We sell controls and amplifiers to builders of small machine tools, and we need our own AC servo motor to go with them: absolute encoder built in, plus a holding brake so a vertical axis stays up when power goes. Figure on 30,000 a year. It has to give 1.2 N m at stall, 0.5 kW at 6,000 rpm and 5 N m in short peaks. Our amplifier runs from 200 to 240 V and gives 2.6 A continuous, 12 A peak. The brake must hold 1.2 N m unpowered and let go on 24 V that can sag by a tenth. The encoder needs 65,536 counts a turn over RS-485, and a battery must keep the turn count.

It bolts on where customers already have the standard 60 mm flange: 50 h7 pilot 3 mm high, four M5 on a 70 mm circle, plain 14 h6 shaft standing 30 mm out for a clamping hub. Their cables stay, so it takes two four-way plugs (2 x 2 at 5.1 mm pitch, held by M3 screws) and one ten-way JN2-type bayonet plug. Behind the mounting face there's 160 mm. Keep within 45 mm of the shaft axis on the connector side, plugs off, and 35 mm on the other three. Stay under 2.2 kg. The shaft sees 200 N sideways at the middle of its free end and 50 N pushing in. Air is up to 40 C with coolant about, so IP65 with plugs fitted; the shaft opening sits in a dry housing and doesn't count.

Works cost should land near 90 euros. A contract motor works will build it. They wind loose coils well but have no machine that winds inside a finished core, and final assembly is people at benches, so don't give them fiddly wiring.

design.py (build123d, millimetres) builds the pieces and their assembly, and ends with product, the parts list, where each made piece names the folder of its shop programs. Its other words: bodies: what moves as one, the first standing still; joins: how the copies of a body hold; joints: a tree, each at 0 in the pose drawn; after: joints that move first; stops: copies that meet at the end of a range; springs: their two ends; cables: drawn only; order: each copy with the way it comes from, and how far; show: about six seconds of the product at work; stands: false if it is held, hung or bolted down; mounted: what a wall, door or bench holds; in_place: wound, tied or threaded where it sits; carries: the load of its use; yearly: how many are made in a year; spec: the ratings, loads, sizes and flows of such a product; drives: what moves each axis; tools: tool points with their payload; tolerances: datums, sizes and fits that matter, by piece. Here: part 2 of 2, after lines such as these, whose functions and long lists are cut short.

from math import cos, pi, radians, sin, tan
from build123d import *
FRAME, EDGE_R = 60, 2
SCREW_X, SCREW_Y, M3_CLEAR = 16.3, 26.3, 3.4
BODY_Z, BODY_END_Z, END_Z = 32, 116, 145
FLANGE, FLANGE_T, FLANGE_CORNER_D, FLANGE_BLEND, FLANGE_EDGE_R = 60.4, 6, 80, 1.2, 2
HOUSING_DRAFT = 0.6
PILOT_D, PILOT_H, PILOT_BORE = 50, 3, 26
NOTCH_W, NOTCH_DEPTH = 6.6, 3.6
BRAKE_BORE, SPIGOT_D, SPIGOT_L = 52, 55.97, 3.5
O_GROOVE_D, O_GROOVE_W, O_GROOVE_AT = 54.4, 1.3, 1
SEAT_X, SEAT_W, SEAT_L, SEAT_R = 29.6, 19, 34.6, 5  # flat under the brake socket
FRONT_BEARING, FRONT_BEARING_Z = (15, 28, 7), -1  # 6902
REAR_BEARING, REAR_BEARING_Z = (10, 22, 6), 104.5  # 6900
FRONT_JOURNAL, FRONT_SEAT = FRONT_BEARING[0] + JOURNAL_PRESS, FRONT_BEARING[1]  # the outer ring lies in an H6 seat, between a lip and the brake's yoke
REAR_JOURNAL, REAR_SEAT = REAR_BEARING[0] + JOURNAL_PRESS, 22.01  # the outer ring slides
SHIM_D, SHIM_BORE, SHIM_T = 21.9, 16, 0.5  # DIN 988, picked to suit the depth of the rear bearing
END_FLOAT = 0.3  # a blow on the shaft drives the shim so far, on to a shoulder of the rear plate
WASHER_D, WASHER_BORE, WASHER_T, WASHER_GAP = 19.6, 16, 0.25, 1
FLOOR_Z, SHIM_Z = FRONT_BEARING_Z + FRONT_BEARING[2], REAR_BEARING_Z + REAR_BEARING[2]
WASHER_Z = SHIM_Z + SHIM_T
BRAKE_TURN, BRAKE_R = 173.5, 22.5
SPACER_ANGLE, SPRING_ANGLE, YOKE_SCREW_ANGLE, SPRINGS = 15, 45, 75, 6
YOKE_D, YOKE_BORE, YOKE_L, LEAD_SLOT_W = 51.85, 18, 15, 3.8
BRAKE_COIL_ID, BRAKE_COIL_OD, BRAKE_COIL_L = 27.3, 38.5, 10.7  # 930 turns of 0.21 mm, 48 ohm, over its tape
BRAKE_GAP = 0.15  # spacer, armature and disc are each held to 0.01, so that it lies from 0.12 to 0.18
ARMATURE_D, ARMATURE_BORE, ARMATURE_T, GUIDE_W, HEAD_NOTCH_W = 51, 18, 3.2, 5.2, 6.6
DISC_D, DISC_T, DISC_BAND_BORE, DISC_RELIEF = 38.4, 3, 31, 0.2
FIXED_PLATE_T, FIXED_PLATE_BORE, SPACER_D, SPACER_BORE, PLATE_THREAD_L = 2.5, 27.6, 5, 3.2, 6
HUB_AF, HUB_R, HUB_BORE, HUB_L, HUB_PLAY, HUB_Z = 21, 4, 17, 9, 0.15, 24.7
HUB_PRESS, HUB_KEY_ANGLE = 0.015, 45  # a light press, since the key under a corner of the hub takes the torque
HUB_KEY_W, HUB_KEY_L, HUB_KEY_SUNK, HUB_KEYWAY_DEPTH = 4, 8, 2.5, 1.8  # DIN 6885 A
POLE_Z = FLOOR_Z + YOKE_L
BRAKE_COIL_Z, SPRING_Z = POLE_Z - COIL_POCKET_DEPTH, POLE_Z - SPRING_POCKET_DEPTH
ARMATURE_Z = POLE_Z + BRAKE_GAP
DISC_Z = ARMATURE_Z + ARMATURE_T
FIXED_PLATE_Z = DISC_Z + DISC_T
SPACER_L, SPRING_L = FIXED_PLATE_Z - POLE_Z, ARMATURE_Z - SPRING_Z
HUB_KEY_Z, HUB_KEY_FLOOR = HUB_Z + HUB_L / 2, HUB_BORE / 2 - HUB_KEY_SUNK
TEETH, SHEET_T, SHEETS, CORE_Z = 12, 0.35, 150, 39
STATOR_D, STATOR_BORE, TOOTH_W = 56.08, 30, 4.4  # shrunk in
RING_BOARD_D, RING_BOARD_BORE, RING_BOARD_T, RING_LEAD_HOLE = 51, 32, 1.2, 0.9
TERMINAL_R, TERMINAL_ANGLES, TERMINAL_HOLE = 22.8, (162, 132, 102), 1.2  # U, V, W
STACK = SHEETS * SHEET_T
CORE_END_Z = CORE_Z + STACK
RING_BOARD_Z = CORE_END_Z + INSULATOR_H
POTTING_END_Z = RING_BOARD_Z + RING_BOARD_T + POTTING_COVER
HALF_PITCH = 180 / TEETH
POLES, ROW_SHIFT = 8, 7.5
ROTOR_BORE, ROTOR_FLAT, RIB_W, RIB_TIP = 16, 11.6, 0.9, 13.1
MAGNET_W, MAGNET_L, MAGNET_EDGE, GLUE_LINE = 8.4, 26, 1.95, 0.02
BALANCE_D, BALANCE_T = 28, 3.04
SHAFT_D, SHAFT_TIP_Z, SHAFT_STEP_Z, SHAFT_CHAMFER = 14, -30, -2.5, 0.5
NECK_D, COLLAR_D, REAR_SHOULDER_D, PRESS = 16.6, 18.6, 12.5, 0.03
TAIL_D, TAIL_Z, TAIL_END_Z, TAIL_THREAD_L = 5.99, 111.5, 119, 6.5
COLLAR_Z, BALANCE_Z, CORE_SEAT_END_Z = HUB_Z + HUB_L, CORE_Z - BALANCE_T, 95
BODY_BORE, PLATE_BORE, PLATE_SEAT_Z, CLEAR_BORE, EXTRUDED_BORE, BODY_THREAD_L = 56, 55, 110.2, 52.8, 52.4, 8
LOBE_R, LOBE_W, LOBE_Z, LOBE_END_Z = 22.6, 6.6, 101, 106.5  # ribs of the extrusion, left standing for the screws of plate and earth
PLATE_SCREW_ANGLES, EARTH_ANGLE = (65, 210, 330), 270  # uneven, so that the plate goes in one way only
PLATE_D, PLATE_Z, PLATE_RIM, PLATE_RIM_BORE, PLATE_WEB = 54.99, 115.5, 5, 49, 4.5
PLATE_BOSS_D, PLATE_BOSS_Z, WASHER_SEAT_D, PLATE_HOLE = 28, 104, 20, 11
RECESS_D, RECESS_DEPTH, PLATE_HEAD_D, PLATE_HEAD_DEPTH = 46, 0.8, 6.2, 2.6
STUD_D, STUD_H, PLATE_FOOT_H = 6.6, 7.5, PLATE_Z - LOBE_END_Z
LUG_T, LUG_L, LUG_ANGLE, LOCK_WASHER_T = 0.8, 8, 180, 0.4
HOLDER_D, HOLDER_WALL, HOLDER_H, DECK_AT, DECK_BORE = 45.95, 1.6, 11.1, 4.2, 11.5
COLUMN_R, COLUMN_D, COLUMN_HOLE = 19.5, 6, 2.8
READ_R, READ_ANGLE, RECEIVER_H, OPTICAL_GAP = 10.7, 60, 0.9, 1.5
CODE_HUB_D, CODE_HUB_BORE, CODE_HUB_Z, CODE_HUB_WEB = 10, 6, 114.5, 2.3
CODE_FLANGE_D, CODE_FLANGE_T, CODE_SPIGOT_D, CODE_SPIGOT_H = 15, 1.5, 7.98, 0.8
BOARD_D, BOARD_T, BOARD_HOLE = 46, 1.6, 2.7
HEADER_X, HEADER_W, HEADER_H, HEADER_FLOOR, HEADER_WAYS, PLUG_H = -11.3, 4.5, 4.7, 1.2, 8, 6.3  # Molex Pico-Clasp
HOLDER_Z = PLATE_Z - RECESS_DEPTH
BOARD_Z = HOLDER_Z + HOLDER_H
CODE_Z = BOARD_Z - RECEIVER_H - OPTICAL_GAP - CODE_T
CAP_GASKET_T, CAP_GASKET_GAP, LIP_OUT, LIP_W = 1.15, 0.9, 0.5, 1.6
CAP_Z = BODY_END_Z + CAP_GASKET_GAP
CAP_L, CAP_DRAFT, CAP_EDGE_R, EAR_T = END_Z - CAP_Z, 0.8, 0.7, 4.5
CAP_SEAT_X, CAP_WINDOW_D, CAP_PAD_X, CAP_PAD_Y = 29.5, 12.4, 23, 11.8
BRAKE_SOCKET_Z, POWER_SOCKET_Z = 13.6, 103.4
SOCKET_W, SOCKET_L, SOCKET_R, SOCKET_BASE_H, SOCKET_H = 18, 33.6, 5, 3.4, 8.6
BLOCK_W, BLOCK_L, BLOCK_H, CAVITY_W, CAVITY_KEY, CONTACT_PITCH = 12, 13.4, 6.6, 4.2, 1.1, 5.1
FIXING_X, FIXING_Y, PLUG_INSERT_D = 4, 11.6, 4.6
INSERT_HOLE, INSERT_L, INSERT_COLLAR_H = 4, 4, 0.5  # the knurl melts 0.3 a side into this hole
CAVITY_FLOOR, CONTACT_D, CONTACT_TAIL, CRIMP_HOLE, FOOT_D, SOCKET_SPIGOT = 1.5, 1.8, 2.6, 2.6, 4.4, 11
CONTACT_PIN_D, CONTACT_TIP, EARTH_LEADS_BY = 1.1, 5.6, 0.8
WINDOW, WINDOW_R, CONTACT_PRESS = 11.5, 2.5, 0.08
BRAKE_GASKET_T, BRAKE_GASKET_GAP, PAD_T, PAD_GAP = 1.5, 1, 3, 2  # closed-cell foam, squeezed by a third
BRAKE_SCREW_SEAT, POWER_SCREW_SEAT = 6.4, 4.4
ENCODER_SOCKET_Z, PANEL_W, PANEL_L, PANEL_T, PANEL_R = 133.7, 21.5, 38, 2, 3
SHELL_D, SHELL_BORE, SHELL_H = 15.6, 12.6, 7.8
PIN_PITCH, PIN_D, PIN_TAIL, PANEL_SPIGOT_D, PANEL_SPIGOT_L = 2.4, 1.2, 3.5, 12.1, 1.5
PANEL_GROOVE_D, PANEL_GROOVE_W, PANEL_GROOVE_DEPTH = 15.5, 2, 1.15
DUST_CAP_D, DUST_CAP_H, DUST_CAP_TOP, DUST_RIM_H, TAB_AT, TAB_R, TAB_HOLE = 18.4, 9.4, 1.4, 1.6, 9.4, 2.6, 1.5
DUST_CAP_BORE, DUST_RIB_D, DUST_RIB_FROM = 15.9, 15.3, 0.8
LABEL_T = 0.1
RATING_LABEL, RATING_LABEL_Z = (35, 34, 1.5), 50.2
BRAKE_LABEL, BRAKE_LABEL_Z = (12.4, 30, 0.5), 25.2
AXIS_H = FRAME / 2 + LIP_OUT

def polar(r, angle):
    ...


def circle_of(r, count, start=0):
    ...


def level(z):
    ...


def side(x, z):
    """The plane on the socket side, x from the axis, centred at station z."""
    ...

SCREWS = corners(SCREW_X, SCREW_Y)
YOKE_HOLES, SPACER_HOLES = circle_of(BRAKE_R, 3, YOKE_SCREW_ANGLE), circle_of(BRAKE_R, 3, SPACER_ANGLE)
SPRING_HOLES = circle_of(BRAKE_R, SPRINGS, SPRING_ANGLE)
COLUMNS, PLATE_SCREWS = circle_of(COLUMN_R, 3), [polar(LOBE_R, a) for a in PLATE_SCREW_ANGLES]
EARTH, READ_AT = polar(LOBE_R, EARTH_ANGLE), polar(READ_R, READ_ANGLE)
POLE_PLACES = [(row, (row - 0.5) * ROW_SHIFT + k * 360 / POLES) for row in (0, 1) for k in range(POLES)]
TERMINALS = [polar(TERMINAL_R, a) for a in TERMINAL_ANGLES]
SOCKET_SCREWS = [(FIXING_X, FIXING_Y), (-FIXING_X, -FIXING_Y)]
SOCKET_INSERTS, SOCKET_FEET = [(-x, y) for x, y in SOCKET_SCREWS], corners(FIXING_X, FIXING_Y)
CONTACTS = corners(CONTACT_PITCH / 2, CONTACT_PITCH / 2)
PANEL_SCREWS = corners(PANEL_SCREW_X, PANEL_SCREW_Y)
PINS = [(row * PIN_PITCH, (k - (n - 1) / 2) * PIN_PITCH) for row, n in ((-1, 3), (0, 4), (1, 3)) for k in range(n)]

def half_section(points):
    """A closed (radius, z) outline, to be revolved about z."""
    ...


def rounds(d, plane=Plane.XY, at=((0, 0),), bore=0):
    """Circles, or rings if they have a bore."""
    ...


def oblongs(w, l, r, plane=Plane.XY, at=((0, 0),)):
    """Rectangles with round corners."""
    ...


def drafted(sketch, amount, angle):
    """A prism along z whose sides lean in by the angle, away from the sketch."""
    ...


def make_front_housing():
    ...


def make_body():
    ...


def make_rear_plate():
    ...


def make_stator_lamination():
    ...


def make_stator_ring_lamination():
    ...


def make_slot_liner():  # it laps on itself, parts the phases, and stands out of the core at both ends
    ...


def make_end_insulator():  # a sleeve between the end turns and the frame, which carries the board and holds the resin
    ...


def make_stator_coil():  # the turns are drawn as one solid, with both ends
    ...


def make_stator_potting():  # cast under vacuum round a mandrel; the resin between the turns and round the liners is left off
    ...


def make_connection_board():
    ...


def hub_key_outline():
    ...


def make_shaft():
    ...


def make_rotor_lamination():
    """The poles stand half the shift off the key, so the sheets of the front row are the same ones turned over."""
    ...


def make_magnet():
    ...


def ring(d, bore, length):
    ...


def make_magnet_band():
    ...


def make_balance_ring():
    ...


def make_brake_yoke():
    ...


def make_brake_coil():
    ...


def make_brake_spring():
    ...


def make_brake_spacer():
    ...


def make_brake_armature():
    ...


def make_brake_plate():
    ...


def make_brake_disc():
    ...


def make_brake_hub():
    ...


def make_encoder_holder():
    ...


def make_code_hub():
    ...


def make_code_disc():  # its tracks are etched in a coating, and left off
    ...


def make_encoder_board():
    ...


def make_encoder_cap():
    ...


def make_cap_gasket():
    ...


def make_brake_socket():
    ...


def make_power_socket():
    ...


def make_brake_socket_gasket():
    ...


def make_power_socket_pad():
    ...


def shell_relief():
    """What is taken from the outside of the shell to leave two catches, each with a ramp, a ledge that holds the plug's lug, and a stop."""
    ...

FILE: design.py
def make_encoder_socket():
    face = level(PANEL_T)
    with BuildSketch(level(PANEL_T + SHELL_H)) as mouth:
        Circle(SHELL_BORE / 2 + 0.1)
        for angle, width in ((90, 2.4), (225, 1.4), (315, 1.4)):  # keys
            with PolarLocations(SHELL_BORE / 2, 1, angle):
                Rectangle(1.6, width, mode=Mode.SUBTRACT)
    with BuildPart() as socket:
        extrude(oblongs(PANEL_W, PANEL_L, PANEL_R), PANEL_T)
        extrude(rounds(SHELL_D + 0.1, face), SHELL_H, taper=0.6)
        add(shell_relief(), mode=Mode.SUBTRACT)
        add(drafted(mouth.sketch, -SHELL_H, 0.6), mode=Mode.SUBTRACT)
        extrude(rounds(PANEL_SPIGOT_D), -PANEL_SPIGOT_L)
        extrude(rounds(PANEL_GROOVE_D + PANEL_GROOVE_W, bore=PANEL_GROOVE_D - PANEL_GROOVE_W), PANEL_GROOVE_DEPTH, mode=Mode.SUBTRACT)
        extrude(rounds(PIN_D, face, PINS), -PANEL_T - PANEL_SPIGOT_L, mode=Mode.SUBTRACT)
        extrude(rounds(M3_CLEAR, at=PANEL_SCREWS), PANEL_T, mode=Mode.SUBTRACT)
    return socket.part


def make_dust_cap():
    rim = DUST_CAP_H - DUST_RIM_H
    with BuildPart() as cap:
        extrude(rounds(DUST_CAP_D, level(rim)), -rim, taper=1)
        with BuildSketch(level(rim)):
            Circle(DUST_CAP_D / 2)
            with Locations((0, -TAB_AT)):  # tab for a cord
                Circle(TAB_R)
            x, y = polar(TAB_R, -60)
            Polygon((-7, -5.8), (-x, y - TAB_AT), (x, y - TAB_AT), (7, -5.8), align=None)
        extrude(amount=DUST_RIM_H)
        fillet(cap.edges().group_by(Axis.Z)[-1], 0.6)
        # six ribs, set back from the mouth, stretch the wall over the socket's shell
        extrude(rounds(DUST_CAP_BORE), DUST_RIB_FROM, taper=0.6, mode=Mode.SUBTRACT)
        with BuildSketch():
            Circle(DUST_CAP_BORE / 2)
            with PolarLocations(DUST_RIB_D / 2 + 0.8, 6):
                Circle(0.8, mode=Mode.SUBTRACT)
        extrude(amount=DUST_CAP_H - DUST_CAP_TOP, taper=0.6, mode=Mode.SUBTRACT)
        revolve(half_section([(0, DUST_RIB_FROM), (DUST_CAP_BORE / 2 - 0.03, DUST_RIB_FROM), (DUST_RIB_D / 2 - 0.1, 2 * DUST_RIB_FROM), (0, 2 * DUST_RIB_FROM)]),
                Axis.Z, mode=Mode.SUBTRACT)
        extrude(rounds(TAB_HOLE, level(rim), [(0, -TAB_AT - 0.8)]), DUST_RIM_H, mode=Mode.SUBTRACT)
    return cap.part


def label(size):
    with BuildPart() as film:
        extrude(oblongs(*size), LABEL_T)
    return film.part


def make_rating_label():
    return label(RATING_LABEL)


def make_brake_label():
    return label(BRAKE_LABEL)


# ---------------------------------------------------------------- bought parts

def screw(d, length, head, key=0, cross=0):
    """A screw from its head's (radius, z) outline, with a hexagon socket or a cross recess."""
    top = head[-1][1]
    with BuildPart() as part:
        revolve(half_section([(0, -length), (0.38 * d, -length), (d / 2, 0.12 * d - length), (d / 2, 0), *head, (0, top)]), Axis.Z)
        with BuildSketch(level(top)):
            if key:
                RegularPolygon(key / 2, 6, major_radius=False)
            else:
                Rectangle(cross, 0.25 * d)
                Rectangle(0.25 * d, cross)
        extrude(amount=-0.55 * top, mode=Mode.SUBTRACT)
    return part.part


def cap_screw(d, length):  # ISO 4762
    r, key = {2: (1.9, 1.5), 2.5: (2.25, 2), 3: (2.75, 2.5)}[d]
    return screw(d, length, [(r, 0), (r, 0.9 * d), (r - 0.08 * d, d)], key=key)


def pan_screw(d, length):  # ISO 7045
    r, h = {2.5: (2.5, 2.1), 3: (2.8, 2.4)}[d]
    return screw(d, length, [(r, 0), (r, 0.45 * h), (0.93 * r, 0.66 * h), (0.78 * r, 0.86 * h), (0.58 * r, h)], cross=d)


def button_screw(length):  # ISO 7380, M3
    return screw(3, length, [(2.85, 0), (2.85, 0.25), (2.6, 0.66), (1.95, 1.25), (1.2, 1.65)], key=2)


def bearing_rings(bore, outside, width):
    """Inner ring with its raceway, and outer ring with the seals and the row of balls that runs in it."""
    inside, r, c = bore / 2, outside / 2, 0.3
    split, shoulder, ball = inside + 0.16 * (outside - bore), r - 0.13 * (outside - bore), 0.14 * (outside - bore)
    with BuildPart() as inner:
        revolve(half_section([(inside + c, 0), (split, 0), (split, width), (inside + c, width), (inside, width - c), (inside, c)]), Axis.Z)
        with Locations((0, 0, width / 2)):
            Torus((inside + r) / 2, ball + 0.02, mode=Mode.SUBTRACT)
    with BuildPart() as outer:
        revolve(half_section([(split + 0.1, c), (shoulder, c), (shoulder, 0), (r - c, 0), (r, c), (r, width - c), (r - c, width), (shoulder, width),
                              (shoulder, width - c), (split + 0.1, width - c)]), Axis.Z)
        with Locations((0, 0, width / 2)):
            Torus((inside + r) / 2, ball)
        for share in (0.3, 0.7):  # two ribs on each seal
            rib = split + share * (shoulder - split)
            for z, way in ((c, -1), (width - c, 1)):
                revolve(half_section([(rib - c, z), (rib - c / 3, z + way * 0.2), (rib + c / 3, z + way * 0.2), (rib + c, z)]), Axis.Z)
    return inner.part, outer.part


def o_ring(bore, cord):
    with BuildPart() as seal:
        Torus((bore + cord) / 2, cord / 2)
    return seal.part


def make_wave_washer():  # three waves; 1.5 high when free, it presses with 20 N; drawn nearly as fitted
    height, sections = WASHER_GAP + 0.2, 6
    with BuildPart() as wave:
        for k in range(sections + 1):
            with BuildSketch(Plane.XZ.rotated((0, 0, 60 * k / sections))):
                with Locations(((WASHER_D + WASHER_BORE) / 4, (height - WASHER_T) / 2 * cos(pi * k / sections))):
                    Rectangle((WASHER_D - WASHER_BORE) / 2, WASHER_T)
        loft(ruled=True)
        mirror(about=Plane.XZ)
    with BuildPart() as washer:
        with PolarLocations(0, 3):
            add(wave.part)
    return washer.part


def make_hub_key():  # DIN 6885 A 4 x 4 x 8
    with BuildPart() as key:
        extrude(hub_key_outline(), HUB_KEY_W)
    return key.part


def make_plug_insert():  # its knurl is drawn at the size of the hole that it melts into
    with BuildPart() as insert:
        extrude(rounds(INSERT_HOLE, bore=3), -INSERT_L)
        extrude(rounds(PLUG_INSERT_D, bore=3), -INSERT_COLLAR_H)
    return insert.part


def crimp_contact(tip):
    """A pin that is crimped to its lead, and pushed into its socket from behind up to its collar."""  # its barbs are left off
    pin, shank, collar, barrel = CONTACT_PIN_D / 2, (CONTACT_D + CONTACT_PRESS) / 2, CRIMP_HOLE / 2 - 0.15, CONTACT_D / 2
    with BuildPart() as part:
        revolve(half_section([(0, -CONTACT_TAIL), (barrel, -CONTACT_TAIL), (barrel, -0.4), (collar, -0.4), (collar, 0), (shank, 0), (shank, CAVITY_FLOOR - 0.4),
                              (shank - 0.15, CAVITY_FLOOR), (pin, CAVITY_FLOOR), (pin, tip - pin), (pin / 2, tip), (0, tip)]), Axis.Z)
    return part.part


def contact(pin_d, tip, hole, floor, tail):
    """A pin pressed into its socket up to its collar."""  # barbs, solder cup and its sleeve are left off
    pin_r, shank, collar = pin_d / 2, (hole + CONTACT_PRESS) / 2, hole / 2 + 0.3
    with BuildPart() as pin:
        revolve(half_section([(0, -tail), (shank - 0.15, -tail), (shank, 0.6 - tail), (shank, floor), (collar, floor), (collar, floor + 0.4), (pin_r, floor + 0.4),
                              (pin_r, tip - pin_r), (pin_r / 2, tip), (0, tip)]), Axis.Z)
    return pin.part


def make_earth_lug():
    with BuildPart() as lug:
        with BuildSketch():
            Circle(2.75)
            Rectangle(5, 2.6, align=(Align.MIN, Align.CENTER))
            Circle(1.6, mode=Mode.SUBTRACT)
        extrude(amount=LUG_T)
        extrude(rounds(2.6, Plane.YZ.offset(4.4), [(0, 1.3)], bore=1.3), LUG_L - 4.4)
    return lug.part


def make_lock_washer():  # DIN 6797 A 3.2, drawn pressed flat
    with BuildPart() as washer:
        with BuildSketch():
            Circle(3)
            Circle(1.6, mode=Mode.SUBTRACT)
            with PolarLocations(3, 6):
                Rectangle(1.4, 1.2, mode=Mode.SUBTRACT)
        extrude(amount=LOCK_WASHER_T)
    return washer.part


def make_receiver():  # 5 x 5 optical QFN
    with BuildPart() as chip:
        extrude(oblongs(5, 5, 0.1), -RECEIVER_H)
    return chip.part


def header_mouth(tight=0):
    """The header's opening, off centre so that the plug goes in one way only."""
    return oblongs(1.9 + tight, HEADER_WAYS + 0.8 + tight, 0.1, level(HEADER_FLOOR), [(0.15, 0)])


def make_header():
    with BuildPart() as header:
        extrude(oblongs(HEADER_W, HEADER_WAYS + 2, 0.2), HEADER_H)
        extrude(header_mouth(), HEADER_H, mode=Mode.SUBTRACT)
    return header.part


def make_harness_plug():  # its latch lies inside the header
    with BuildPart() as plug:
        extrude(header_mouth(PRESS), HEADER_H - HEADER_FLOOR)
        extrude(oblongs(2.8, HEADER_WAYS + 2, 0.2, level(HEADER_H)), PLUG_H - HEADER_H)
    return plug.part


# ---------------------------------------------------------------- assembly

MOTOR = Location(Plane((0, 0, AXIS_H), x_dir=(0, 1, 0), z_dir=(1, 0, 0)))
FLIP = Rot(180, 0, 0)
BRAKE_SIDE = MOTOR * Location(side(SEAT_X, BRAKE_SOCKET_Z))
POWER_SIDE = MOTOR * Location(side(FRAME / 2, POWER_SOCKET_Z)) * Rot(0, 0, 180)
ENCODER_SIDE = MOTOR * Location(side(CAP_SEAT_X, ENCODER_SOCKET_Z))


def at(z, xy=(0, 0), turn=0):
    """A place at station z."""
    return MOTOR * Pos(*xy, z) * Rot(0, 0, turn)


def in_brake(z, xy=(0, 0)):
    return at(z, turn=BRAKE_TURN) * Pos(*xy)


def on_top(z, draft=0, height=FRAME / 2):
    """A place on the face that carries the labels."""
    return Pos(z, 0, AXIS_H + height - z * tan(radians(draft))) * Rot(0, draft, 0)


def point(xy, z):
    return [z, xy[0], AXIS_H + xy[1]]


def way(xy, z=0):
    return [z, xy[0], xy[1]]


def copies(name, count):
    return [f"{name}-{k + 1}" for k in range(count)]


if __name__ == "__main__":
    stator_sheet, ring_sheet, rotor_sheet = make_stator_lamination(), make_stator_ring_lamination(), make_rotor_lamination()
    liner, insulator, coil, magnet, balance_ring = make_slot_liner(), make_end_insulator(), make_stator_coil(), make_magnet(), make_balance_ring()
    spring, spacer = make_brake_spring(), make_brake_spacer()
    front_inner, front_outer = bearing_rings(*FRONT_BEARING)
    rear_inner, rear_outer = bearing_rings(*REAR_BEARING)
    housing_screw, yoke_screw, plate_screw, encoder_screw = cap_screw(3, 35), cap_screw(3, 22), button_screw(14), cap_screw(2.5, 20)
    lid_screw, short_screw, brake_socket_screw, power_socket_screw = cap_screw(3, 12), pan_screw(3, 6), pan_screw(2.5, 10), cap_screw(2, 8)
    rear_screw, plug_insert, cap_insert = button_screw(12), make_plug_insert(), ring(INSERT_HOLE, 3, INSERT_L).translate((0, 0, -INSERT_L), transform=True)
    power_pin, earth_pin, signal_pin = crimp_contact(CONTACT_TIP), crimp_contact(CONTACT_TIP + EARTH_LEADS_BY), contact(0.7, 7, PIN_D, PANEL_T, PIN_TAIL)
    turned_over = Pos(0, 0, SHEET_T) * FLIP

    assembly = Compound(children=[
        at(0) * make_front_housing(),  # Front housing-1
        at(BODY_Z) * make_body(),  # Body-1
        at(PLATE_Z) * make_rear_plate(),  # Rear plate-1
        *[at(PLATE_Z - PLATE_HEAD_DEPTH, xy) * rear_screw for xy in PLATE_SCREWS],  # Rear plate screw
        at(BODY_Z + O_GROOVE_AT + O_GROOVE_W / 2) * o_ring(54, 1),  # Housing O-ring-1
        *[at(NOTCH_DEPTH, xy) * FLIP * housing_screw for xy in SCREWS],  # Housing screw
        at(FRONT_BEARING_Z) * front_outer,  # Front bearing outer ring-1
        at(FRONT_BEARING_Z) * front_inner,  # Front bearing inner ring-1
        at(REAR_BEARING_Z) * rear_outer,  # Rear bearing outer ring-1
        at(REAR_BEARING_Z) * rear_inner,  # Rear bearing inner ring-1
        at(WASHER_Z + WASHER_GAP / 2) * make_wave_washer(),  # Wave washer-1
        at(SHIM_Z) * ring(SHIM_D, SHIM_BORE, SHIM_T),  # Bearing shim-1

        *[at(CORE_Z + k * SHEET_T) * stator_sheet for k in range(SHEETS)],  # Stator lamination
        *[at(CORE_Z + k * SHEET_T) * ring_sheet for k in range(SHEETS)],  # Stator ring lamination
        *[at(CORE_Z + STACK / 2, turn=2 * k * HALF_PITCH) * hand * liner for k in range(TEETH) for hand in (Pos(), FLIP)],  # Slot liner
        at(CORE_Z) * FLIP * insulator,  # End insulator-1
        at(CORE_END_Z) * insulator,  # End insulator-2
        *[at(CORE_Z, turn=2 * k * HALF_PITCH) * coil for k in range(TEETH)],  # Stator coil
        at(CORE_Z) * make_stator_potting(),  # Stator potting-1
        at(RING_BOARD_Z) * make_connection_board(),  # Connection board-1
        at(LOBE_END_Z, EARTH) * make_lock_washer(),  # Earth lock washer-1
        at(LOBE_END_Z + LOCK_WASHER_T, EARTH, LUG_ANGLE) * make_earth_lug(),  # Earth lug-1
        at(LOBE_END_Z + LOCK_WASHER_T + LUG_T, EARTH) * short_screw,  # Earth screw-1

        at(0) * make_shaft(),  # Shaft-1
        *[at(CORE_Z + k * SHEET_T) * (turned_over if k < SHEETS // 2 else Pos()) * rotor_sheet for k in range(SHEETS)],  # Rotor lamination
        *[at(CORE_Z + row * (STACK - MAGNET_L), turn=angle) * magnet for row, angle in POLE_PLACES],  # Rotor magnet
        at(CORE_Z) * make_magnet_band(),  # Magnet band-1
        *[at(z) * balance_ring for z in (BALANCE_Z, CORE_END_Z)],  # Balance ring

        in_brake(FLOOR_Z) * make_brake_yoke(),  # Brake yoke-1
        at(BRAKE_COIL_Z) * make_brake_coil(),  # Brake coil-1
        *[in_brake(SPRING_Z, xy) * spring for xy in SPRING_HOLES],  # Brake spring
        *[in_brake(POLE_Z, xy) * spacer for xy in SPACER_HOLES],  # Brake spacer
        in_brake(ARMATURE_Z) * make_brake_armature(),  # Brake armature-1
        at(DISC_Z, turn=-HUB_KEY_ANGLE) * make_brake_disc(),  # Brake disc-1
        in_brake(FIXED_PLATE_Z) * make_brake_plate(),  # Brake plate-1
        at(HUB_Z, turn=-HUB_KEY_ANGLE) * make_brake_hub(),  # Brake hub-1
        at(0) * make_hub_key(),  # Brake hub key-1
        *[in_brake(FIXED_PLATE_Z + FIXED_PLATE_T, xy) * plate_screw for xy in SPACER_HOLES],  # Brake plate screw
        *[in_brake(POLE_Z, xy) * yoke_screw for xy in YOKE_HOLES],  # Brake yoke screw

        at(HOLDER_Z) * make_encoder_holder(),  # Encoder holder-1
        at(CODE_HUB_Z) * make_code_hub(),  # Code disc hub-1
        at(CODE_Z) * make_code_disc(),  # Code disc-1
        at(TAIL_END_Z + CODE_HUB_WEB) * cap_screw(3, 8),  # Code disc screw-1
        at(BOARD_Z) * make_encoder_board(),  # Encoder board-1
        at(BOARD_Z, READ_AT, READ_ANGLE) * make_receiver(),  # Encoder receiver-1
        at(BOARD_Z + BOARD_T, (HEADER_X, 0)) * make_header(),  # Board header-1
        at(BOARD_Z + BOARD_T, (HEADER_X, 0)) * make_harness_plug(),  # Harness plug-1
        *[at(BOARD_Z + BOARD_T, xy) * encoder_screw for xy in COLUMNS],  # Encoder screw
        at(BODY_END_Z + CAP_GASKET_GAP / 2) * make_cap_gasket(),  # Cap gasket-1
        at(CAP_Z) * make_encoder_cap(),  # Encoder cap-1
        *[at(CAP_Z + EAR_T, xy) * lid_screw for xy in SCREWS],  # Cap screw

        BRAKE_SIDE * make_brake_socket(),  # Brake socket-1
        BRAKE_SIDE * Pos(0, 0, BRAKE_GASKET_GAP / 2) * make_brake_socket_gasket(),  # Brake socket gasket-1
        *[BRAKE_SIDE * Pos(*xy, BRAKE_SCREW_SEAT) * brake_socket_screw for xy in SOCKET_SCREWS],  # Brake socket screw
        POWER_SIDE * make_power_socket(),  # Power socket-1
        POWER_SIDE * Pos(0, 0, PAD_GAP / 2) * make_power_socket_pad(),  # Power socket pad-1
        *[POWER_SIDE * Pos(*xy, POWER_SCREW_SEAT) * power_socket_screw for xy in SOCKET_SCREWS],  # Power socket screw
        *[seat * Pos(*xy, SOCKET_H) * plug_insert for seat in (BRAKE_SIDE, POWER_SIDE) for xy in SOCKET_INSERTS],  # Plug insert
        *[seat * Pos(*xy) * power_pin for seat, places in ((BRAKE_SIDE, CONTACTS), (POWER_SIDE, CONTACTS[1:])) for xy in places],  # Power contact
        POWER_SIDE * Pos(*CONTACTS[0]) * earth_pin,  # Earth contact-1
        ENCODER_SIDE * make_encoder_socket(),  # Encoder socket-1
        ENCODER_SIDE * Pos(0, 0, PANEL_GROOVE_DEPTH / 2) * o_ring(14, 1.5),  # Socket O-ring-1
        *[ENCODER_SIDE * Pos(*xy) * signal_pin for xy in PINS],  # Signal contact
        *[ENCODER_SIDE * Pos(*xy) * cap_insert for xy in PANEL_SCREWS],  # Cap insert
        *[ENCODER_SIDE * Pos(*xy, PANEL_T) * short_screw for xy in PANEL_SCREWS],  # Encoder socket screw
        ENCODER_SIDE * Pos(0, 0, PANEL_T) * make_dust_cap(),  # Dust cap-1
        on_top(RATING_LABEL_Z) * make_rating_label(),  # Rating label-1
        on_top(BRAKE_LABEL_Z, HOUSING_DRAFT, FLANGE / 2) * make_brake_label(),  # Brake label-1
    ])


def made(name, material, finish, **more):
    return {name: {"folder": name.lower().replace(" ", "_"), "material": material, "finish": finish, **more}}


def bought(name, what, **more):
    return {name: {"bought": what, **more}}


def thread(d, pitch, start, end, male=False):
    return {"male": male, "d": d, "pitch": pitch, "from": start, "to": end}


def put(names, direction, travel):
    return {"put": [names] if isinstance(names, str) else names, "from": direction, "travel": travel}


def stacked(names):
    return [{"put": names[:1]}, *[put(name, REAR, 2) for name in names[1:]]]


def size_at(r, z, band, **more):
    """A round face, with the band of its diameter."""
    return {"at": [0, r, z], "size": band, **more}


def place_at(xy, z, band):
    """A flat face, with how far it may stand off its place."""
    return {"at": [*xy, z], "place": band}


def toleranced(datums, *features):
    return {"general": "ISO 2768-mK", "datums": datums, "features": list(features)}


FRONT, REAR, SOCKET_SIDE, FAR_SIDE, ABOVE = [-1, 0, 0], [1, 0, 0], [0, -1, 0], [0, 1, 0], [0, 0, 1]
STATOR_SHEETS, RING_SHEETS, ROTOR_SHEETS = copies("Stator lamination", SHEETS), copies("Stator ring lamination", SHEETS), copies("Rotor lamination", SHEETS)
COILS, LINERS, MAGNETS = copies("Stator coil", TEETH), copies("Slot liner", 2 * TEETH), copies("Rotor magnet", 2 * POLES)
POWER_PINS, SIGNAL_PINS, PLUG_INSERTS = [*copies("Power contact", 7), "Earth contact-1"], copies("Signal contact", len(PINS)), copies("Plug insert", 4)
BLACK_STEEL, BLACK_PAINT, GREY_PLASTIC = "blackened steel", "#141516 paint", "#474d57 plastic"


def lead(d, finish, *stations):
    """A wire inside the frame, through (place across the shaft, station, heading across, heading along)."""
    return {"d": d, "finish": finish, "through": [["frame", point(xy, z), way(across, along)] for xy, z, across, along in stations]}


def along_ring(r, angle, z, sense):
    """A station that heads round the axis; sense 1 is toward larger angles."""
    return polar(r, angle), z, polar(sense, angle + 90), 0


def across_ring(r, angle, z, sense):
    """A station that heads outward (1) or inward (-1)."""
    return polar(r, angle), z, polar(sense, angle), 0


def power_leads():
    """U, V and W from the connection board, and earth from its lug, to crimped pins that latch in the socket.
    The slack that lets them reach out of the window is laid in hairpins from the open rear, outside the potting's collar."""
    x, y, near, far = CONTACT_TAIL - FRAME / 2, CONTACT_PITCH / 2, POWER_SOCKET_Z - CONTACT_PITCH / 2, POWER_SOCKET_Z + CONTACT_PITCH / 2
    top, inner, middle, outer = RING_BOARD_Z + RING_BOARD_T, 18, 21.4, 24.8
    wires = []
    for k, (colour, start, z, angle) in enumerate(zip(("red", "white", "black"), (y, y, -y), (near, far, far), TERMINAL_ANGLES)):
        lane = POTTING_END_Z + 3.4 + 1.2 * k
        way_round = [along_ring(inner, a, lane, -1) for a in range(150, angle - 13, -30)]
        wires.append(lead(1.1, f"{colour} plastic", ((x, start), z, (1, 0), 0), ((x + 2, start), z, (1, 0), 0), *way_round, across_ring(middle, angle - 23, lane, 1),
                          along_ring(outer, angle - 13, lane, 1), (TERMINALS[k], POTTING_END_Z, (0, 0), -1), (TERMINALS[k], top, (0, 0), -1)))
    lug, high = [a + b for a, b in zip(EARTH, polar(LUG_L, LUG_ANGLE))], LOBE_END_Z + LOCK_WASHER_T + 1.3
    earth = lead(1.1, "green plastic", ((x, -y), near, (1, 0), 0), ((x + 2, -y), near, (1, 0), 0), along_ring(inner, 208, near + 1.5, 1),
                 (polar(middle, 229), near + 4, polar(1, 260), 0.5), (lug, high, polar(-1, LUG_ANGLE), 0))
    return [*wires, earth]


def brake_leads():
    """Both ends of the brake coil. Each makes one turn in the yoke's slot, so that its crimped pin reaches 15 mm out of the window."""
    def in_slot(r, aside, z, outward, along):
        return [a + b for a, b in zip(polar(r, BRAKE_TURN), polar(aside, BRAKE_TURN + 90))], z, polar(outward, BRAKE_TURN), along

    wires, loop_r = [], 2.4
    for sense in (-1, 1):
        turn = [in_slot(BRAKE_R - loop_r * sin(k * pi / 2), sense * (0.45 + 0.22 * k), BRAKE_SOCKET_Z + sense * loop_r * cos(k * pi / 2),
                        -cos(k * pi / 2), -sense * sin(k * pi / 2)) for k in range(5)]
        wires.append(lead(0.7, "yellow plastic", ((CONTACT_TAIL - SEAT_X, CONTACT_PITCH / 2), BRAKE_SOCKET_Z + sense * CONTACT_PITCH / 2, (1, 0), 0), *turn,
                          in_slot(BRAKE_COIL_OD / 2, sense * 1.3, BRAKE_SOCKET_Z + sense * (loop_r - 1), -1, -0.3 * sense)))
    return wires


def encoder_leads():
    """The harness to the round socket; it is folded under the cap, so that its plug is reached with the cap lifted."""
    wires = []
    colours = ("red", "red", "black", "black", "blue", "white", "orange", "green")  # 5 V twice, 0 V twice, data pair, battery, shield
    pins = sorted((p for p in PINS if p not in (PINS[0], PINS[2])), key=lambda p: p[1])
    top, bend, fold = BOARD_Z + BOARD_T + PLUG_H, 2.6, 18
    for k, (colour, (dz, pin_y)) in enumerate(zip(colours, pins)):
        y = k - (HEADER_WAYS - 1) / 2
        wires.append(lead(0.7, f"{colour} plastic", ((HEADER_X, y), top, (0, 0), 1), ((HEADER_X + bend, y), top + bend, (1, 0), 0),
                          ((fold, y), top + bend, (1, 0), 0), ((fold + bend, y), top + 2 * bend, (0, 0), 1), ((fold, y), top + 3 * bend, (-1, 0), 0),
                          ((HEADER_X - 1, y), top + 3 * bend, (-1, 0), 0), ((PIN_TAIL - CAP_SEAT_X, pin_y), ENCODER_SOCKET_Z + dz, (-1, 0), 0)))
    return wires


product = {
    "name": "AC servo motor, 60 mm flange, with holding brake and absolute encoder",
    "yearly": 30000,
    "pieces": {
        **made("Front housing", "aluminium A380", BLACK_PAINT),  # mounting face, pilot and bores are masked and stay bare
        **made("Body", "aluminium 6063-T6", BLACK_PAINT),
        **made("Rear plate", "aluminium A380", "aluminium"),
        **made("Stator lamination", "electrical steel M270-35A", "steel"),
        **made("Stator ring lamination", "electrical steel M270-35A", "steel"),
        **made("Slot liner", "PET", "white plastic", flexible=True),  # class F polyester film
        **made("End insulator", "PPS-GF40", "#d9cfb4 plastic"),
        **made("Connection board", "FR4", "green plastic"),
        **made("Shaft", "steel C45", "steel"),
        **made("Rotor lamination", "electrical steel M270-35A", "steel"),
        **made("Balance ring", "brass C260", "brass"),
        **made("Brake yoke", "sintered steel", BLACK_STEEL),  # pure iron powder
        **made("Brake spring", "spring steel", "steel"),
        **made("Brake spacer", "cold-heading steel C10C", BLACK_STEEL),
        **made("Brake armature", "steel DC01", "nickel"),
        **made("Brake disc", "bakelite", "#5a4630 plastic"),  # resin-bonded friction compound for holding brakes, static friction 0.4 or more
        **made("Brake plate", "steel DC01", "nickel"),
        **made("Brake hub", "sintered steel", "steel"),
        **made("Encoder holder", "PPS-GF40", "black plastic"),
        **made("Code disc hub", "aluminium 6061-T6", "aluminium"),
        **made("Encoder board", "FR4", "green plastic"),
        **made("Cap gasket", "rubber NBR", "black rubber"),
        **made("Encoder cap", "PBT-GF30 V0", "#d8283c plastic"),  # it is clamped on the hot end of the body
        **made("Brake socket", "PBT-GF30 V0", GREY_PLASTIC),
        **made("Brake socket gasket", "foam", "black rubber"),
        **made("Power socket", "PBT-GF30 V0", GREY_PLASTIC),
        **made("Power socket pad", "foam", "black rubber"),
        **made("Encoder socket", "PBT-GF30 V0", "#1c1c1e plastic"),
        **made("Dust cap", "LDPE", "#202022 plastic", flexible=True),
        **made("Rating label", "PET", "#e3cc30 plastic"),
        **made("Brake label", "PET", "#e8c020 plastic"),
        # wire, resin and tape are bought by the reel or drum, and wound or poured in the works
        **bought("Stator coil", "self-bonding enamelled copper wire 0.6 mm class F, 44 turns", material="copper", finish="copper", grams=16),
        **bought("Stator potting", "epoxy potting resin class F", material="epoxy", finish="#7a4a1e plastic", grams=18),
        **bought("Rotor magnet", "NdFeB N42SH loaf magnet 26 x 8.4 x 2.8", material="NdFeB", finish="nickel", grams=4.1),

        **bought("Magnet band", "glass-fibre banding tape with epoxy", material="glass fibre", finish="#b9c49a plastic", grams=2),
        **bought("Brake coil", "self-bonding enamelled copper wire 0.21 mm, 930 turns, taped: 24 V 12 W for a 2.3 N m brake", material="copper", finish="copper", grams=30),
        **bought("Front bearing outer ring", "sealed ball bearing 6902-2RS C3, 15 x 28 x 7", material="bearing steel 100Cr6", finish=BLACK_STEEL, grams=11),
        **bought("Front bearing inner ring", "sealed ball bearing 6902-2RS C3, 15 x 28 x 7", material="bearing steel 100Cr6", finish="steel", grams=5),
        **bought("Rear bearing outer ring", "sealed ball bearing 6900-2RS C3, 10 x 22 x 6", material="bearing steel 100Cr6", finish=BLACK_STEEL, grams=7),
        **bought("Rear bearing inner ring", "sealed ball bearing 6900-2RS C3, 10 x 22 x 6", material="bearing steel 100Cr6", finish="steel", grams=3),
        **bought("Wave washer", "wave washer 19.6 x 16 x 0.25, 1.5 high", material="spring steel", finish=BLACK_STEEL, grams=0.2, flexible=True),
        **bought("Bearing shim", "shim ring DIN 988 16 x 22, 0.3 to 1 thick in steps of 0.1", material="steel", finish="steel", grams=0.7),
        **bought("Brake hub key", "parallel key DIN 6885 A 4 x 4 x 8", material="steel C45", finish="steel", grams=0.9),
        **bought("Housing O-ring", "ORING 54x1", material="rubber NBR"),
        **bought("Socket O-ring", "ORING 14x1.5", material="rubber NBR"),
        # the screws of housing, rear plate, brake, code disc and encoder go in with thread lock; those on plastic covers and sockets have a nylon patch
        **bought("Housing screw", "ISO4762 M3x35", finish=BLACK_STEEL),
        **bought("Brake yoke screw", "thread-forming cap screw DIN 7500 E M3x22", material="steel", finish=BLACK_STEEL, grams=1.6,
                 threads=[thread(3, -0.5, [0, 0, 0], [0, 0, -22], male=True)]),
        **bought("Brake plate screw", "ISO7380 M3x14", finish=BLACK_STEEL),
        **bought("Rear plate screw", "ISO7380 M3x12", finish=BLACK_STEEL),
        **bought("Code disc screw", "ISO4762 M3x8", finish=BLACK_STEEL),
        **bought("Encoder screw", "ISO4762 M2.5x20", finish=BLACK_STEEL),
        **bought("Cap screw", "ISO4762 M3x12", finish=BLACK_STEEL),
        **bought("Earth screw", "ISO7045 M3x6"),
        **bought("Encoder socket screw", "ISO7045 M3x6", finish=BLACK_STEEL),
        **bought("Brake socket screw", "ISO7045 M2.5x10"),
        **bought("Power socket screw", "ISO4762 M2x8", finish=BLACK_STEEL),
        **bought("Cap insert", "INSERT M3x4"),
        **bought("Plug insert", "heat-set insert M3 x 4 with collar, knurl 4.6, for a 4.0 hole", material="brass", finish="nickel", grams=0.2,
                 threads=[thread(3, 0.5, [0, 0, 0], [0, 0, -INSERT_L])]),
        **bought("Power contact", "barbed crimp pin contact 1.1 mm, 600 V 13 A", material="copper", finish="tin", grams=0.1),
        **bought("Earth contact", "barbed crimp pin contact 1.1 mm, long, first to make, 600 V 13 A", material="copper", finish="tin", grams=0.1),
        **bought("Signal contact", "barbed pin contact 0.7 mm with solder cup, 3 A", material="brass", finish="gold", grams=0.06),
        **bought("Earth lug", "ring terminal M3 for 0.25 to 0.5 mm2", material="copper", finish="tin", grams=0.3),
        **bought("Earth lock washer", "toothed lock washer DIN 6797 A 3.2", material="spring steel", finish="zinc steel", grams=0.05),
        **bought("Code disc", "reflective code disc 26 x 8 x 0.5, photo-etched, absolute track and 256 lines", material="aluminium", finish="chrome", grams=0.7),
        **bought("Encoder receiver", "reflective absolute encoder sensor with lamp, amplifiers and interpolator, 16 bit, SPI, 3.3 V, QFN 5 x 5, to 115 C", material="epoxy",
                 finish="black plastic", grams=0.1),
        **bought("Board header", "Molex Pico-Clasp header 501331-0807, to 105 C", material="PA6", finish="white plastic", grams=0.2),
        **bought("Harness plug", "Molex Pico-Clasp wire-to-board connector housing 501330-0800, to 105 C", material="PBT", finish="white plastic", grams=0.1),
    },
    "bodies": {
        "frame": ["Front housing-1"],
        # the disc turns with the rotor, but floats along its square hub when the brake lets go
        "rotor": ["Shaft-1", *ROTOR_SHEETS, *MAGNETS, "Magnet band-1", *copies("Balance ring", 2), "Front bearing inner ring-1", "Rear bearing inner ring-1",
                  "Brake hub-1", "Brake hub key-1", "Brake disc-1", "Code disc hub-1", "Code disc-1", "Code disc screw-1"],
        "armature": ["Brake armature-1"],
    },
    "joins": [
        *[[a, b, "glue"] for sheets in (STATOR_SHEETS, RING_SHEETS, ROTOR_SHEETS) for a, b in zip(sheets, sheets[1:])],  # bonding varnish
        # the core is shrunk in as one, with retaining compound, and its last four sheets lie over the relief
        *[[sheet, "Body-1", "press"] for sheet in RING_SHEETS[:-4]],
        *[[star, yoke, "press"] for star, yoke in zip(STATOR_SHEETS, RING_SHEETS)],
        # core, brake hub and front bearing go on with retaining compound, which holds the bearing against 3 kN of thrust
        *[[piece, "Shaft-1", "press"] for piece in (*ROTOR_SHEETS, *copies("Balance ring", 2), "Brake hub-1", "Front bearing inner ring-1", "Rear bearing inner ring-1")],
        *[[magnet, f"Balance ring-{k // POLES + 1}", "glue"] for k, magnet in enumerate(MAGNETS)],
        *[["Magnet band-1", magnet, "glue"] for magnet in MAGNETS],
        *[[piece, "Stator potting-1", "glue"] for piece in (*COILS, *copies("End insulator", 2), STATOR_SHEETS[0], STATOR_SHEETS[-1])],
        *[[coil, "Connection board-1", "solder"] for coil in COILS],
        ["Brake coil-1", "Brake yoke-1", "glue"], ["Code disc-1", "Code disc hub-1", "glue"],
        ["Encoder receiver-1", "Encoder board-1", "solder"], ["Board header-1", "Encoder board-1", "solder"], ["Harness plug-1", "Board header-1", "press"],
        # the knurled inserts of sockets and cap are set hot
        *[[piece, "Brake socket-1", "press"] for piece in (*POWER_PINS[:4], *PLUG_INSERTS[:2])],
        *[[piece, "Power socket-1", "press"] for piece in (*POWER_PINS[4:], *PLUG_INSERTS[2:])],
        *[[piece, "Encoder socket-1", "press"] for piece in (*SIGNAL_PINS, "Dust cap-1")],
        *[[insert, "Encoder cap-1", "press"] for insert in copies("Cap insert", 4)],
        ["Rating label-1", "Body-1", "glue"], ["Brake label-1", "Front housing-1", "glue"],
    ],
    "joints": [
        {"name": "shaft", "type": "hinge", "on": "frame", "moves": "rotor", "at": point((0, 0), 0), "axis": REAR, "after": {"brake": BRAKE_GAP}},
        {"name": "brake", "type": "slide", "on": "frame", "moves": "armature", "at": point((0, 0), ARMATURE_Z), "axis": FRONT, "range": [0, BRAKE_GAP]},  # the coil draws it
    ],
    "stops": [{"joint": "brake", "at": BRAKE_GAP, "between": ["Brake armature-1", "Brake yoke-1"]},
              {"joint": "brake", "at": 0, "between": ["Brake armature-1", "Brake disc-1"]}],
    "springs": [{"copy": f"Brake spring-{k + 1}", "from": ["frame", point(xy, SPRING_Z)], "to": ["armature", point(xy, ARMATURE_Z)]}
                for k, xy in enumerate(circle_of(BRAKE_R, SPRINGS, BRAKE_TURN + SPRING_ANGLE))],
    "drives": [{"joint": "shaft", "by": ["Stator coil-1", "Rotor magnet-1"], "rated": 1.2, "peak": 5, "speed": 36000, "brake": True}],
    "tools": [{"on": "Shaft-1", "at": point((0, 0), SHAFT_TIP_Z / 2), "payload_kg": 20}],
    # Rails, all from the machine's cabinet, which also holds breaker, amplifier, contactor, brake relay with its surge absorber, and stop button:
    #   U, V, W: 200 to 240 V PWM, 2.6 A at stall, 12 A peak; power socket, 0.35 mm2 ETFE leads, connection board, twelve coils in star
    #   earth: the long pin of the power socket, and a lug with a screw of its own on a bare rib of the body
    #   brake: 24 V DC, 0.5 A; two contacts of the brake socket, straight to the coil; without it the springs hold the shaft
    #   encoder: 5 V, 0.1 A, and a 6 V battery; round socket, harness, encoder board; the board feeds the sensor, watches the battery and answers on RS-485
    "cables": [*power_leads(), *brake_leads(), *encoder_leads()],
    "order": [
        # each coil is wound on a mandrel over its two liners, which are then folded shut
        *[{"group": f"coil {k + 1}", "steps": [{"put": LINERS[2 * k:2 * k + 2]}, {"put": [coil], "in_place": "wound"}]} for k, coil in enumerate(COILS)],
        {"group": "stator ring", "steps": stacked(RING_SHEETS)},
        {"group": "stator", "steps": [
            *stacked(STATOR_SHEETS), *[put(f"@coil {k + 1}", way(polar(1, 2 * k * HALF_PITCH)), 12) for k in range(TEETH)], put("@stator ring", FRONT, 62),
            put("End insulator-1", FRONT, 10), put("End insulator-2", REAR, 10), put("Connection board-1", REAR, 10), {"put": ["Stator potting-1"], "in_place": "poured"}]},
        {"group": "rear plate", "steps": [{"put": ["Rear plate-1"]}, put("Wave washer-1", FRONT, 15), put("Bearing shim-1", FRONT, 15)]},
        {"group": "rotor core", "steps": stacked(ROTOR_SHEETS)},
        {"group": "rotor", "steps": [
            {"put": ["Shaft-1"]}, put("Balance ring-1", REAR, 90), put("@rotor core", REAR, 90),
            *[put(magnet, way(polar(1, angle)), 10) for magnet, (_, angle) in zip(MAGNETS, POLE_PLACES)],
            put("Balance ring-2", REAR, 35), {"put": ["Magnet band-1"], "in_place": "wound"}, put("Brake hub key-1", FAR_SIDE, 8), put("Brake hub-1", FRONT, 65),
            put(["Rear bearing inner ring-1", "Rear bearing outer ring-1"], REAR, 20)]},
        {"group": "brake", "steps": [
            {"put": ["Brake yoke-1"]}, put("Brake coil-1", REAR, 15), put(copies("Brake spring", SPRINGS), REAR, 20), put(copies("Brake spacer", 3), REAR, 10),
            put("Brake armature-1", REAR, 12), put("Brake disc-1", REAR, 10), put("Brake plate-1", REAR, 10), put(copies("Brake plate screw", 3), REAR, 20)]},
        {"group": "front housing", "steps": [{"put": ["Front housing-1"]}, put("Housing O-ring-1", REAR, 10)]},
        # the brake, fed 24 V, is meshed with its hub by hand and in view; only then is the bearing pressed on, and the housing slides over both
        {"group": "front end", "steps": [
            {"put": ["@rotor"]}, put("@brake", FRONT, 65), put(["Front bearing inner ring-1", "Front bearing outer ring-1"], FRONT, 40),
            put("@front housing", FRONT, 70), put(copies("Brake yoke screw", 3), REAR, 40)]},
        {"group": "brake socket", "steps": [{"put": ["Brake socket-1"]}, put(PLUG_INSERTS[:2], SOCKET_SIDE, 10), put(POWER_PINS[:4], FAR_SIDE, 12)]},
        {"group": "power socket", "steps": [{"put": ["Power socket-1"]}, put(PLUG_INSERTS[2:], SOCKET_SIDE, 10), put(POWER_PINS[4:], FAR_SIDE, 12)]},
        {"group": "code wheel", "steps": [{"put": ["Code disc hub-1"]}, put("Code disc-1", REAR, 5)]},
        {"group": "board", "steps": [{"put": ["Encoder board-1"]}, put("Encoder receiver-1", FRONT, 5), put("Board header-1", REAR, 5)]},
        {"group": "encoder socket", "steps": [{"put": ["Encoder socket-1"]}, put(SIGNAL_PINS, SOCKET_SIDE, 15), put("Socket O-ring-1", FAR_SIDE, 8)]},
        {"group": "cap", "steps": [
            {"put": ["Encoder cap-1"]}, put(copies("Cap insert", 4), SOCKET_SIDE, 8), put("@encoder socket", SOCKET_SIDE, 10),
            put(copies("Encoder socket screw", 4), SOCKET_SIDE, 20), put("Cap gasket-1", FRONT, 5)]},
        # the mains leads are laid and inspected from the open rear, before the rotor goes in
        {"put": ["Body-1"]}, put("@stator", FRONT, 80),
        put("Power socket pad-1", SOCKET_SIDE, 5), put("@power socket", SOCKET_SIDE, 10), put(copies("Power socket screw", 2), SOCKET_SIDE, 16),
        put("Earth lock washer-1", REAR, 15), put("Earth lug-1", REAR, 15), put("Earth screw-1", REAR, 20),
        # a centre in the shaft's tail keeps the magnets off the stator until the rear plate is on
        put("@front end", FRONT, 95), put(copies("Housing screw", 4), FRONT, 45), put("@rear plate", REAR, 20), put(copies("Rear plate screw", 3), REAR, 20),
        put("Brake socket gasket-1", SOCKET_SIDE, 5), put("@brake socket", SOCKET_SIDE, 10), put(copies("Brake socket screw", 2), SOCKET_SIDE, 16),
        put("Encoder holder-1", REAR, 12), put("@code wheel", REAR, 16), put("Code disc screw-1", REAR, 16), put("@board", REAR, 8),
        put(copies("Encoder screw", 3), REAR, 25), put("Harness plug-1", REAR, 8), put("@cap", REAR, 25), put(copies("Cap screw", 4), REAR, 40),
        # the test stand turns the shaft, and writes the zero of the winding's voltage and the disc's run-out into the encoder
        put("Dust cap-1", SOCKET_SIDE, 15), put(["Rating label-1", "Brake label-1"], ABOVE, 5),
    ],
    "show": [
        {"move": {"brake": BRAKE_GAP}, "seconds": 0.5},
        {"move": {"shaft": 1080}, "seconds": 2.5},
        {"move": {"shaft": 990}, "seconds": 0.7},
        {"move": {"shaft": 0}, "seconds": 2},
        {"move": {"brake": 0}, "seconds": 0.5},
    ],
    "tolerances": {
        "Shaft": toleranced(
            [[0, (FRONT_JOURNAL + NECK_D) / 4, FLOOR_Z], [0, FRONT_JOURNAL / 2, 2], [0, REAR_JOURNAL / 2, REAR_BEARING_Z + 3]],
            size_at(SHAFT_D / 2, SHAFT_TIP_Z / 2, "h6", position=0.02, ra=0.8),
            size_at(FRONT_JOURNAL / 2, 2, "js5"), size_at(REAR_JOURNAL / 2, REAR_BEARING_Z + 3, "js5"),
            size_at((HUB_BORE + HUB_PRESS) / 2, HUB_KEY_Z, "js5"), size_at((ROTOR_BORE + PRESS) / 2, CORE_Z + STACK / 2, "js6", position=0.02),
            size_at(TAIL_D / 2, TAIL_END_Z - 3, "js5", position=0.01),
            place_at((0, (HUB_BORE + COLLAR_D) / 4), COLLAR_Z, 0.05), place_at((0, (REAR_JOURNAL + REAR_SHOULDER_D) / 4), REAR_BEARING_Z, 0.05),
            place_at((0, TAIL_D / 2 - 0.6), TAIL_END_Z, 0.05)),
        "Front housing": toleranced(
            [[FRAME / 2 - 1, 0, BODY_Z], [0, FRONT_SEAT / 2, 2]],
            size_at(PILOT_D / 2, -PILOT_H / 2, "h7", position=0.04, ra=1.6), size_at(FRONT_SEAT / 2, 2, "H6"),
            size_at(SPIGOT_D / 2, BODY_Z + O_GROOVE_AT / 2, "js6", position=0.03), size_at(O_GROOVE_D / 2, BODY_Z + O_GROOVE_AT + O_GROOVE_W / 2, "js9"),
            size_at(BRAKE_BORE / 2, POLE_Z, "H9"),
            place_at((0, (PILOT_BORE + FRONT_SEAT) / 4), FRONT_BEARING_Z, 0.03), place_at((0, FRONT_SEAT / 2 + 1.5), FLOOR_Z, 0.03), place_at((PILOT_D / 2 + 2, 0), 0, 0.1)),
        "Body": toleranced(
            [[FRAME / 2 - 1, 0, 0], [0, BODY_BORE / 2, 30]],
            size_at(BODY_BORE / 2, 30, "JS7"), size_at(PLATE_BORE / 2, PLATE_Z - BODY_Z - 2, "H6", position=0.03),
            place_at(polar(LOBE_R + 2.4, PLATE_SCREW_ANGLES[0]), LOBE_END_Z - BODY_Z, 0.05)),
        "Rear plate": toleranced(
            [[*polar(LOBE_R + 2.4, PLATE_SCREW_ANGLES[0]), -PLATE_FOOT_H], [0, PLATE_D / 2, -PLATE_RIM / 2]],
            size_at(PLATE_D / 2, -PLATE_RIM / 2, "js6"), size_at(REAR_SEAT / 2, REAR_BEARING_Z + 3 - PLATE_Z, "JS6", position=0.02),
            size_at(RECESS_D / 2, -RECESS_DEPTH / 2, "H8", position=0.05),
            place_at((0, (WASHER_SEAT_D + REAR_SEAT) / 4), WASHER_Z + END_FLOAT - PLATE_Z, 0.03), place_at((0, WASHER_BORE / 2), WASHER_Z + WASHER_GAP - PLATE_Z, 0.03),
            place_at((0, PLATE_BOSS_D / 2), -RECESS_DEPTH, 0.05)),
        "Stator ring lamination": toleranced([[0, STATOR_D / 2 - 1, 0]], size_at(STATOR_D / 2, SHEET_T / 2, [-0.04, 0.04])),
        "Balance ring": toleranced([[0, BALANCE_D / 2 - 2, 0]], size_at(ROTOR_BORE / 2, BALANCE_T / 2, "H7")),
        "Brake yoke": toleranced([[0, YOKE_D / 2 - 1, 0]], size_at(YOKE_D / 2, YOKE_L / 2, [-0.06, 0.06]), place_at((0, YOKE_BORE / 2 + 2), YOKE_L, 0.03)),
        "Brake spacer": toleranced([[0, SPACER_D / 2 - 0.4, 0]], place_at((0, SPACER_D / 2 - 0.4), SPACER_L, 0.01)),
        "Brake armature": toleranced([[0, ARMATURE_BORE, 0]], place_at((0, ARMATURE_BORE), ARMATURE_T, 0.01)),
        "Brake disc": toleranced([[0, DISC_D / 2 - 2, 0]], place_at((0, DISC_D / 2 - 2), DISC_T, 0.01)),
        "Brake hub": toleranced([[0, HUB_BORE / 2 + 0.7, HUB_L]], size_at(HUB_BORE / 2, HUB_L / 2, "H6")),
        "Code disc hub": toleranced(
            [[0, CODE_HUB_BORE / 2 - 0.6, TAIL_END_Z - CODE_HUB_Z], [0, CODE_HUB_BORE / 2, 2]],
            size_at(CODE_HUB_BORE / 2, 2, "H7"), size_at(CODE_SPIGOT_D / 2, CODE_Z - CODE_HUB_Z + 0.2, "h7", position=0.02),
            place_at((0, CODE_FLANGE_D / 2 - 1), CODE_Z - CODE_HUB_Z, 0.03)),
        "Encoder holder": toleranced([[COLUMN_R - 2.2, 0, 0]], place_at((COLUMN_R - 2.2, 0), HOLDER_H, 0.08)),
    },
    "carries": [{"on": ["Shaft-1"], "newtons": 200}],
    "stands": False,
    "mounted": ["Front housing-1"],
    "spec": {
        "size": [175, 72, 60], "grams": 1900, "volts": 200, "watts": 500, "rpm": 6000,
        "ip": 65,  # with the plugs fitted, and not at the shaft
        "mates": [["Front housing-1", "PCD 70"]],
        "loads": [{"on": "Shaft-1", "newtons": 50, "way": REAR, "at": point((0, 0), SHAFT_TIP_Z)}, {"joint": "shaft", "newton_metres": 5}],
    },
}
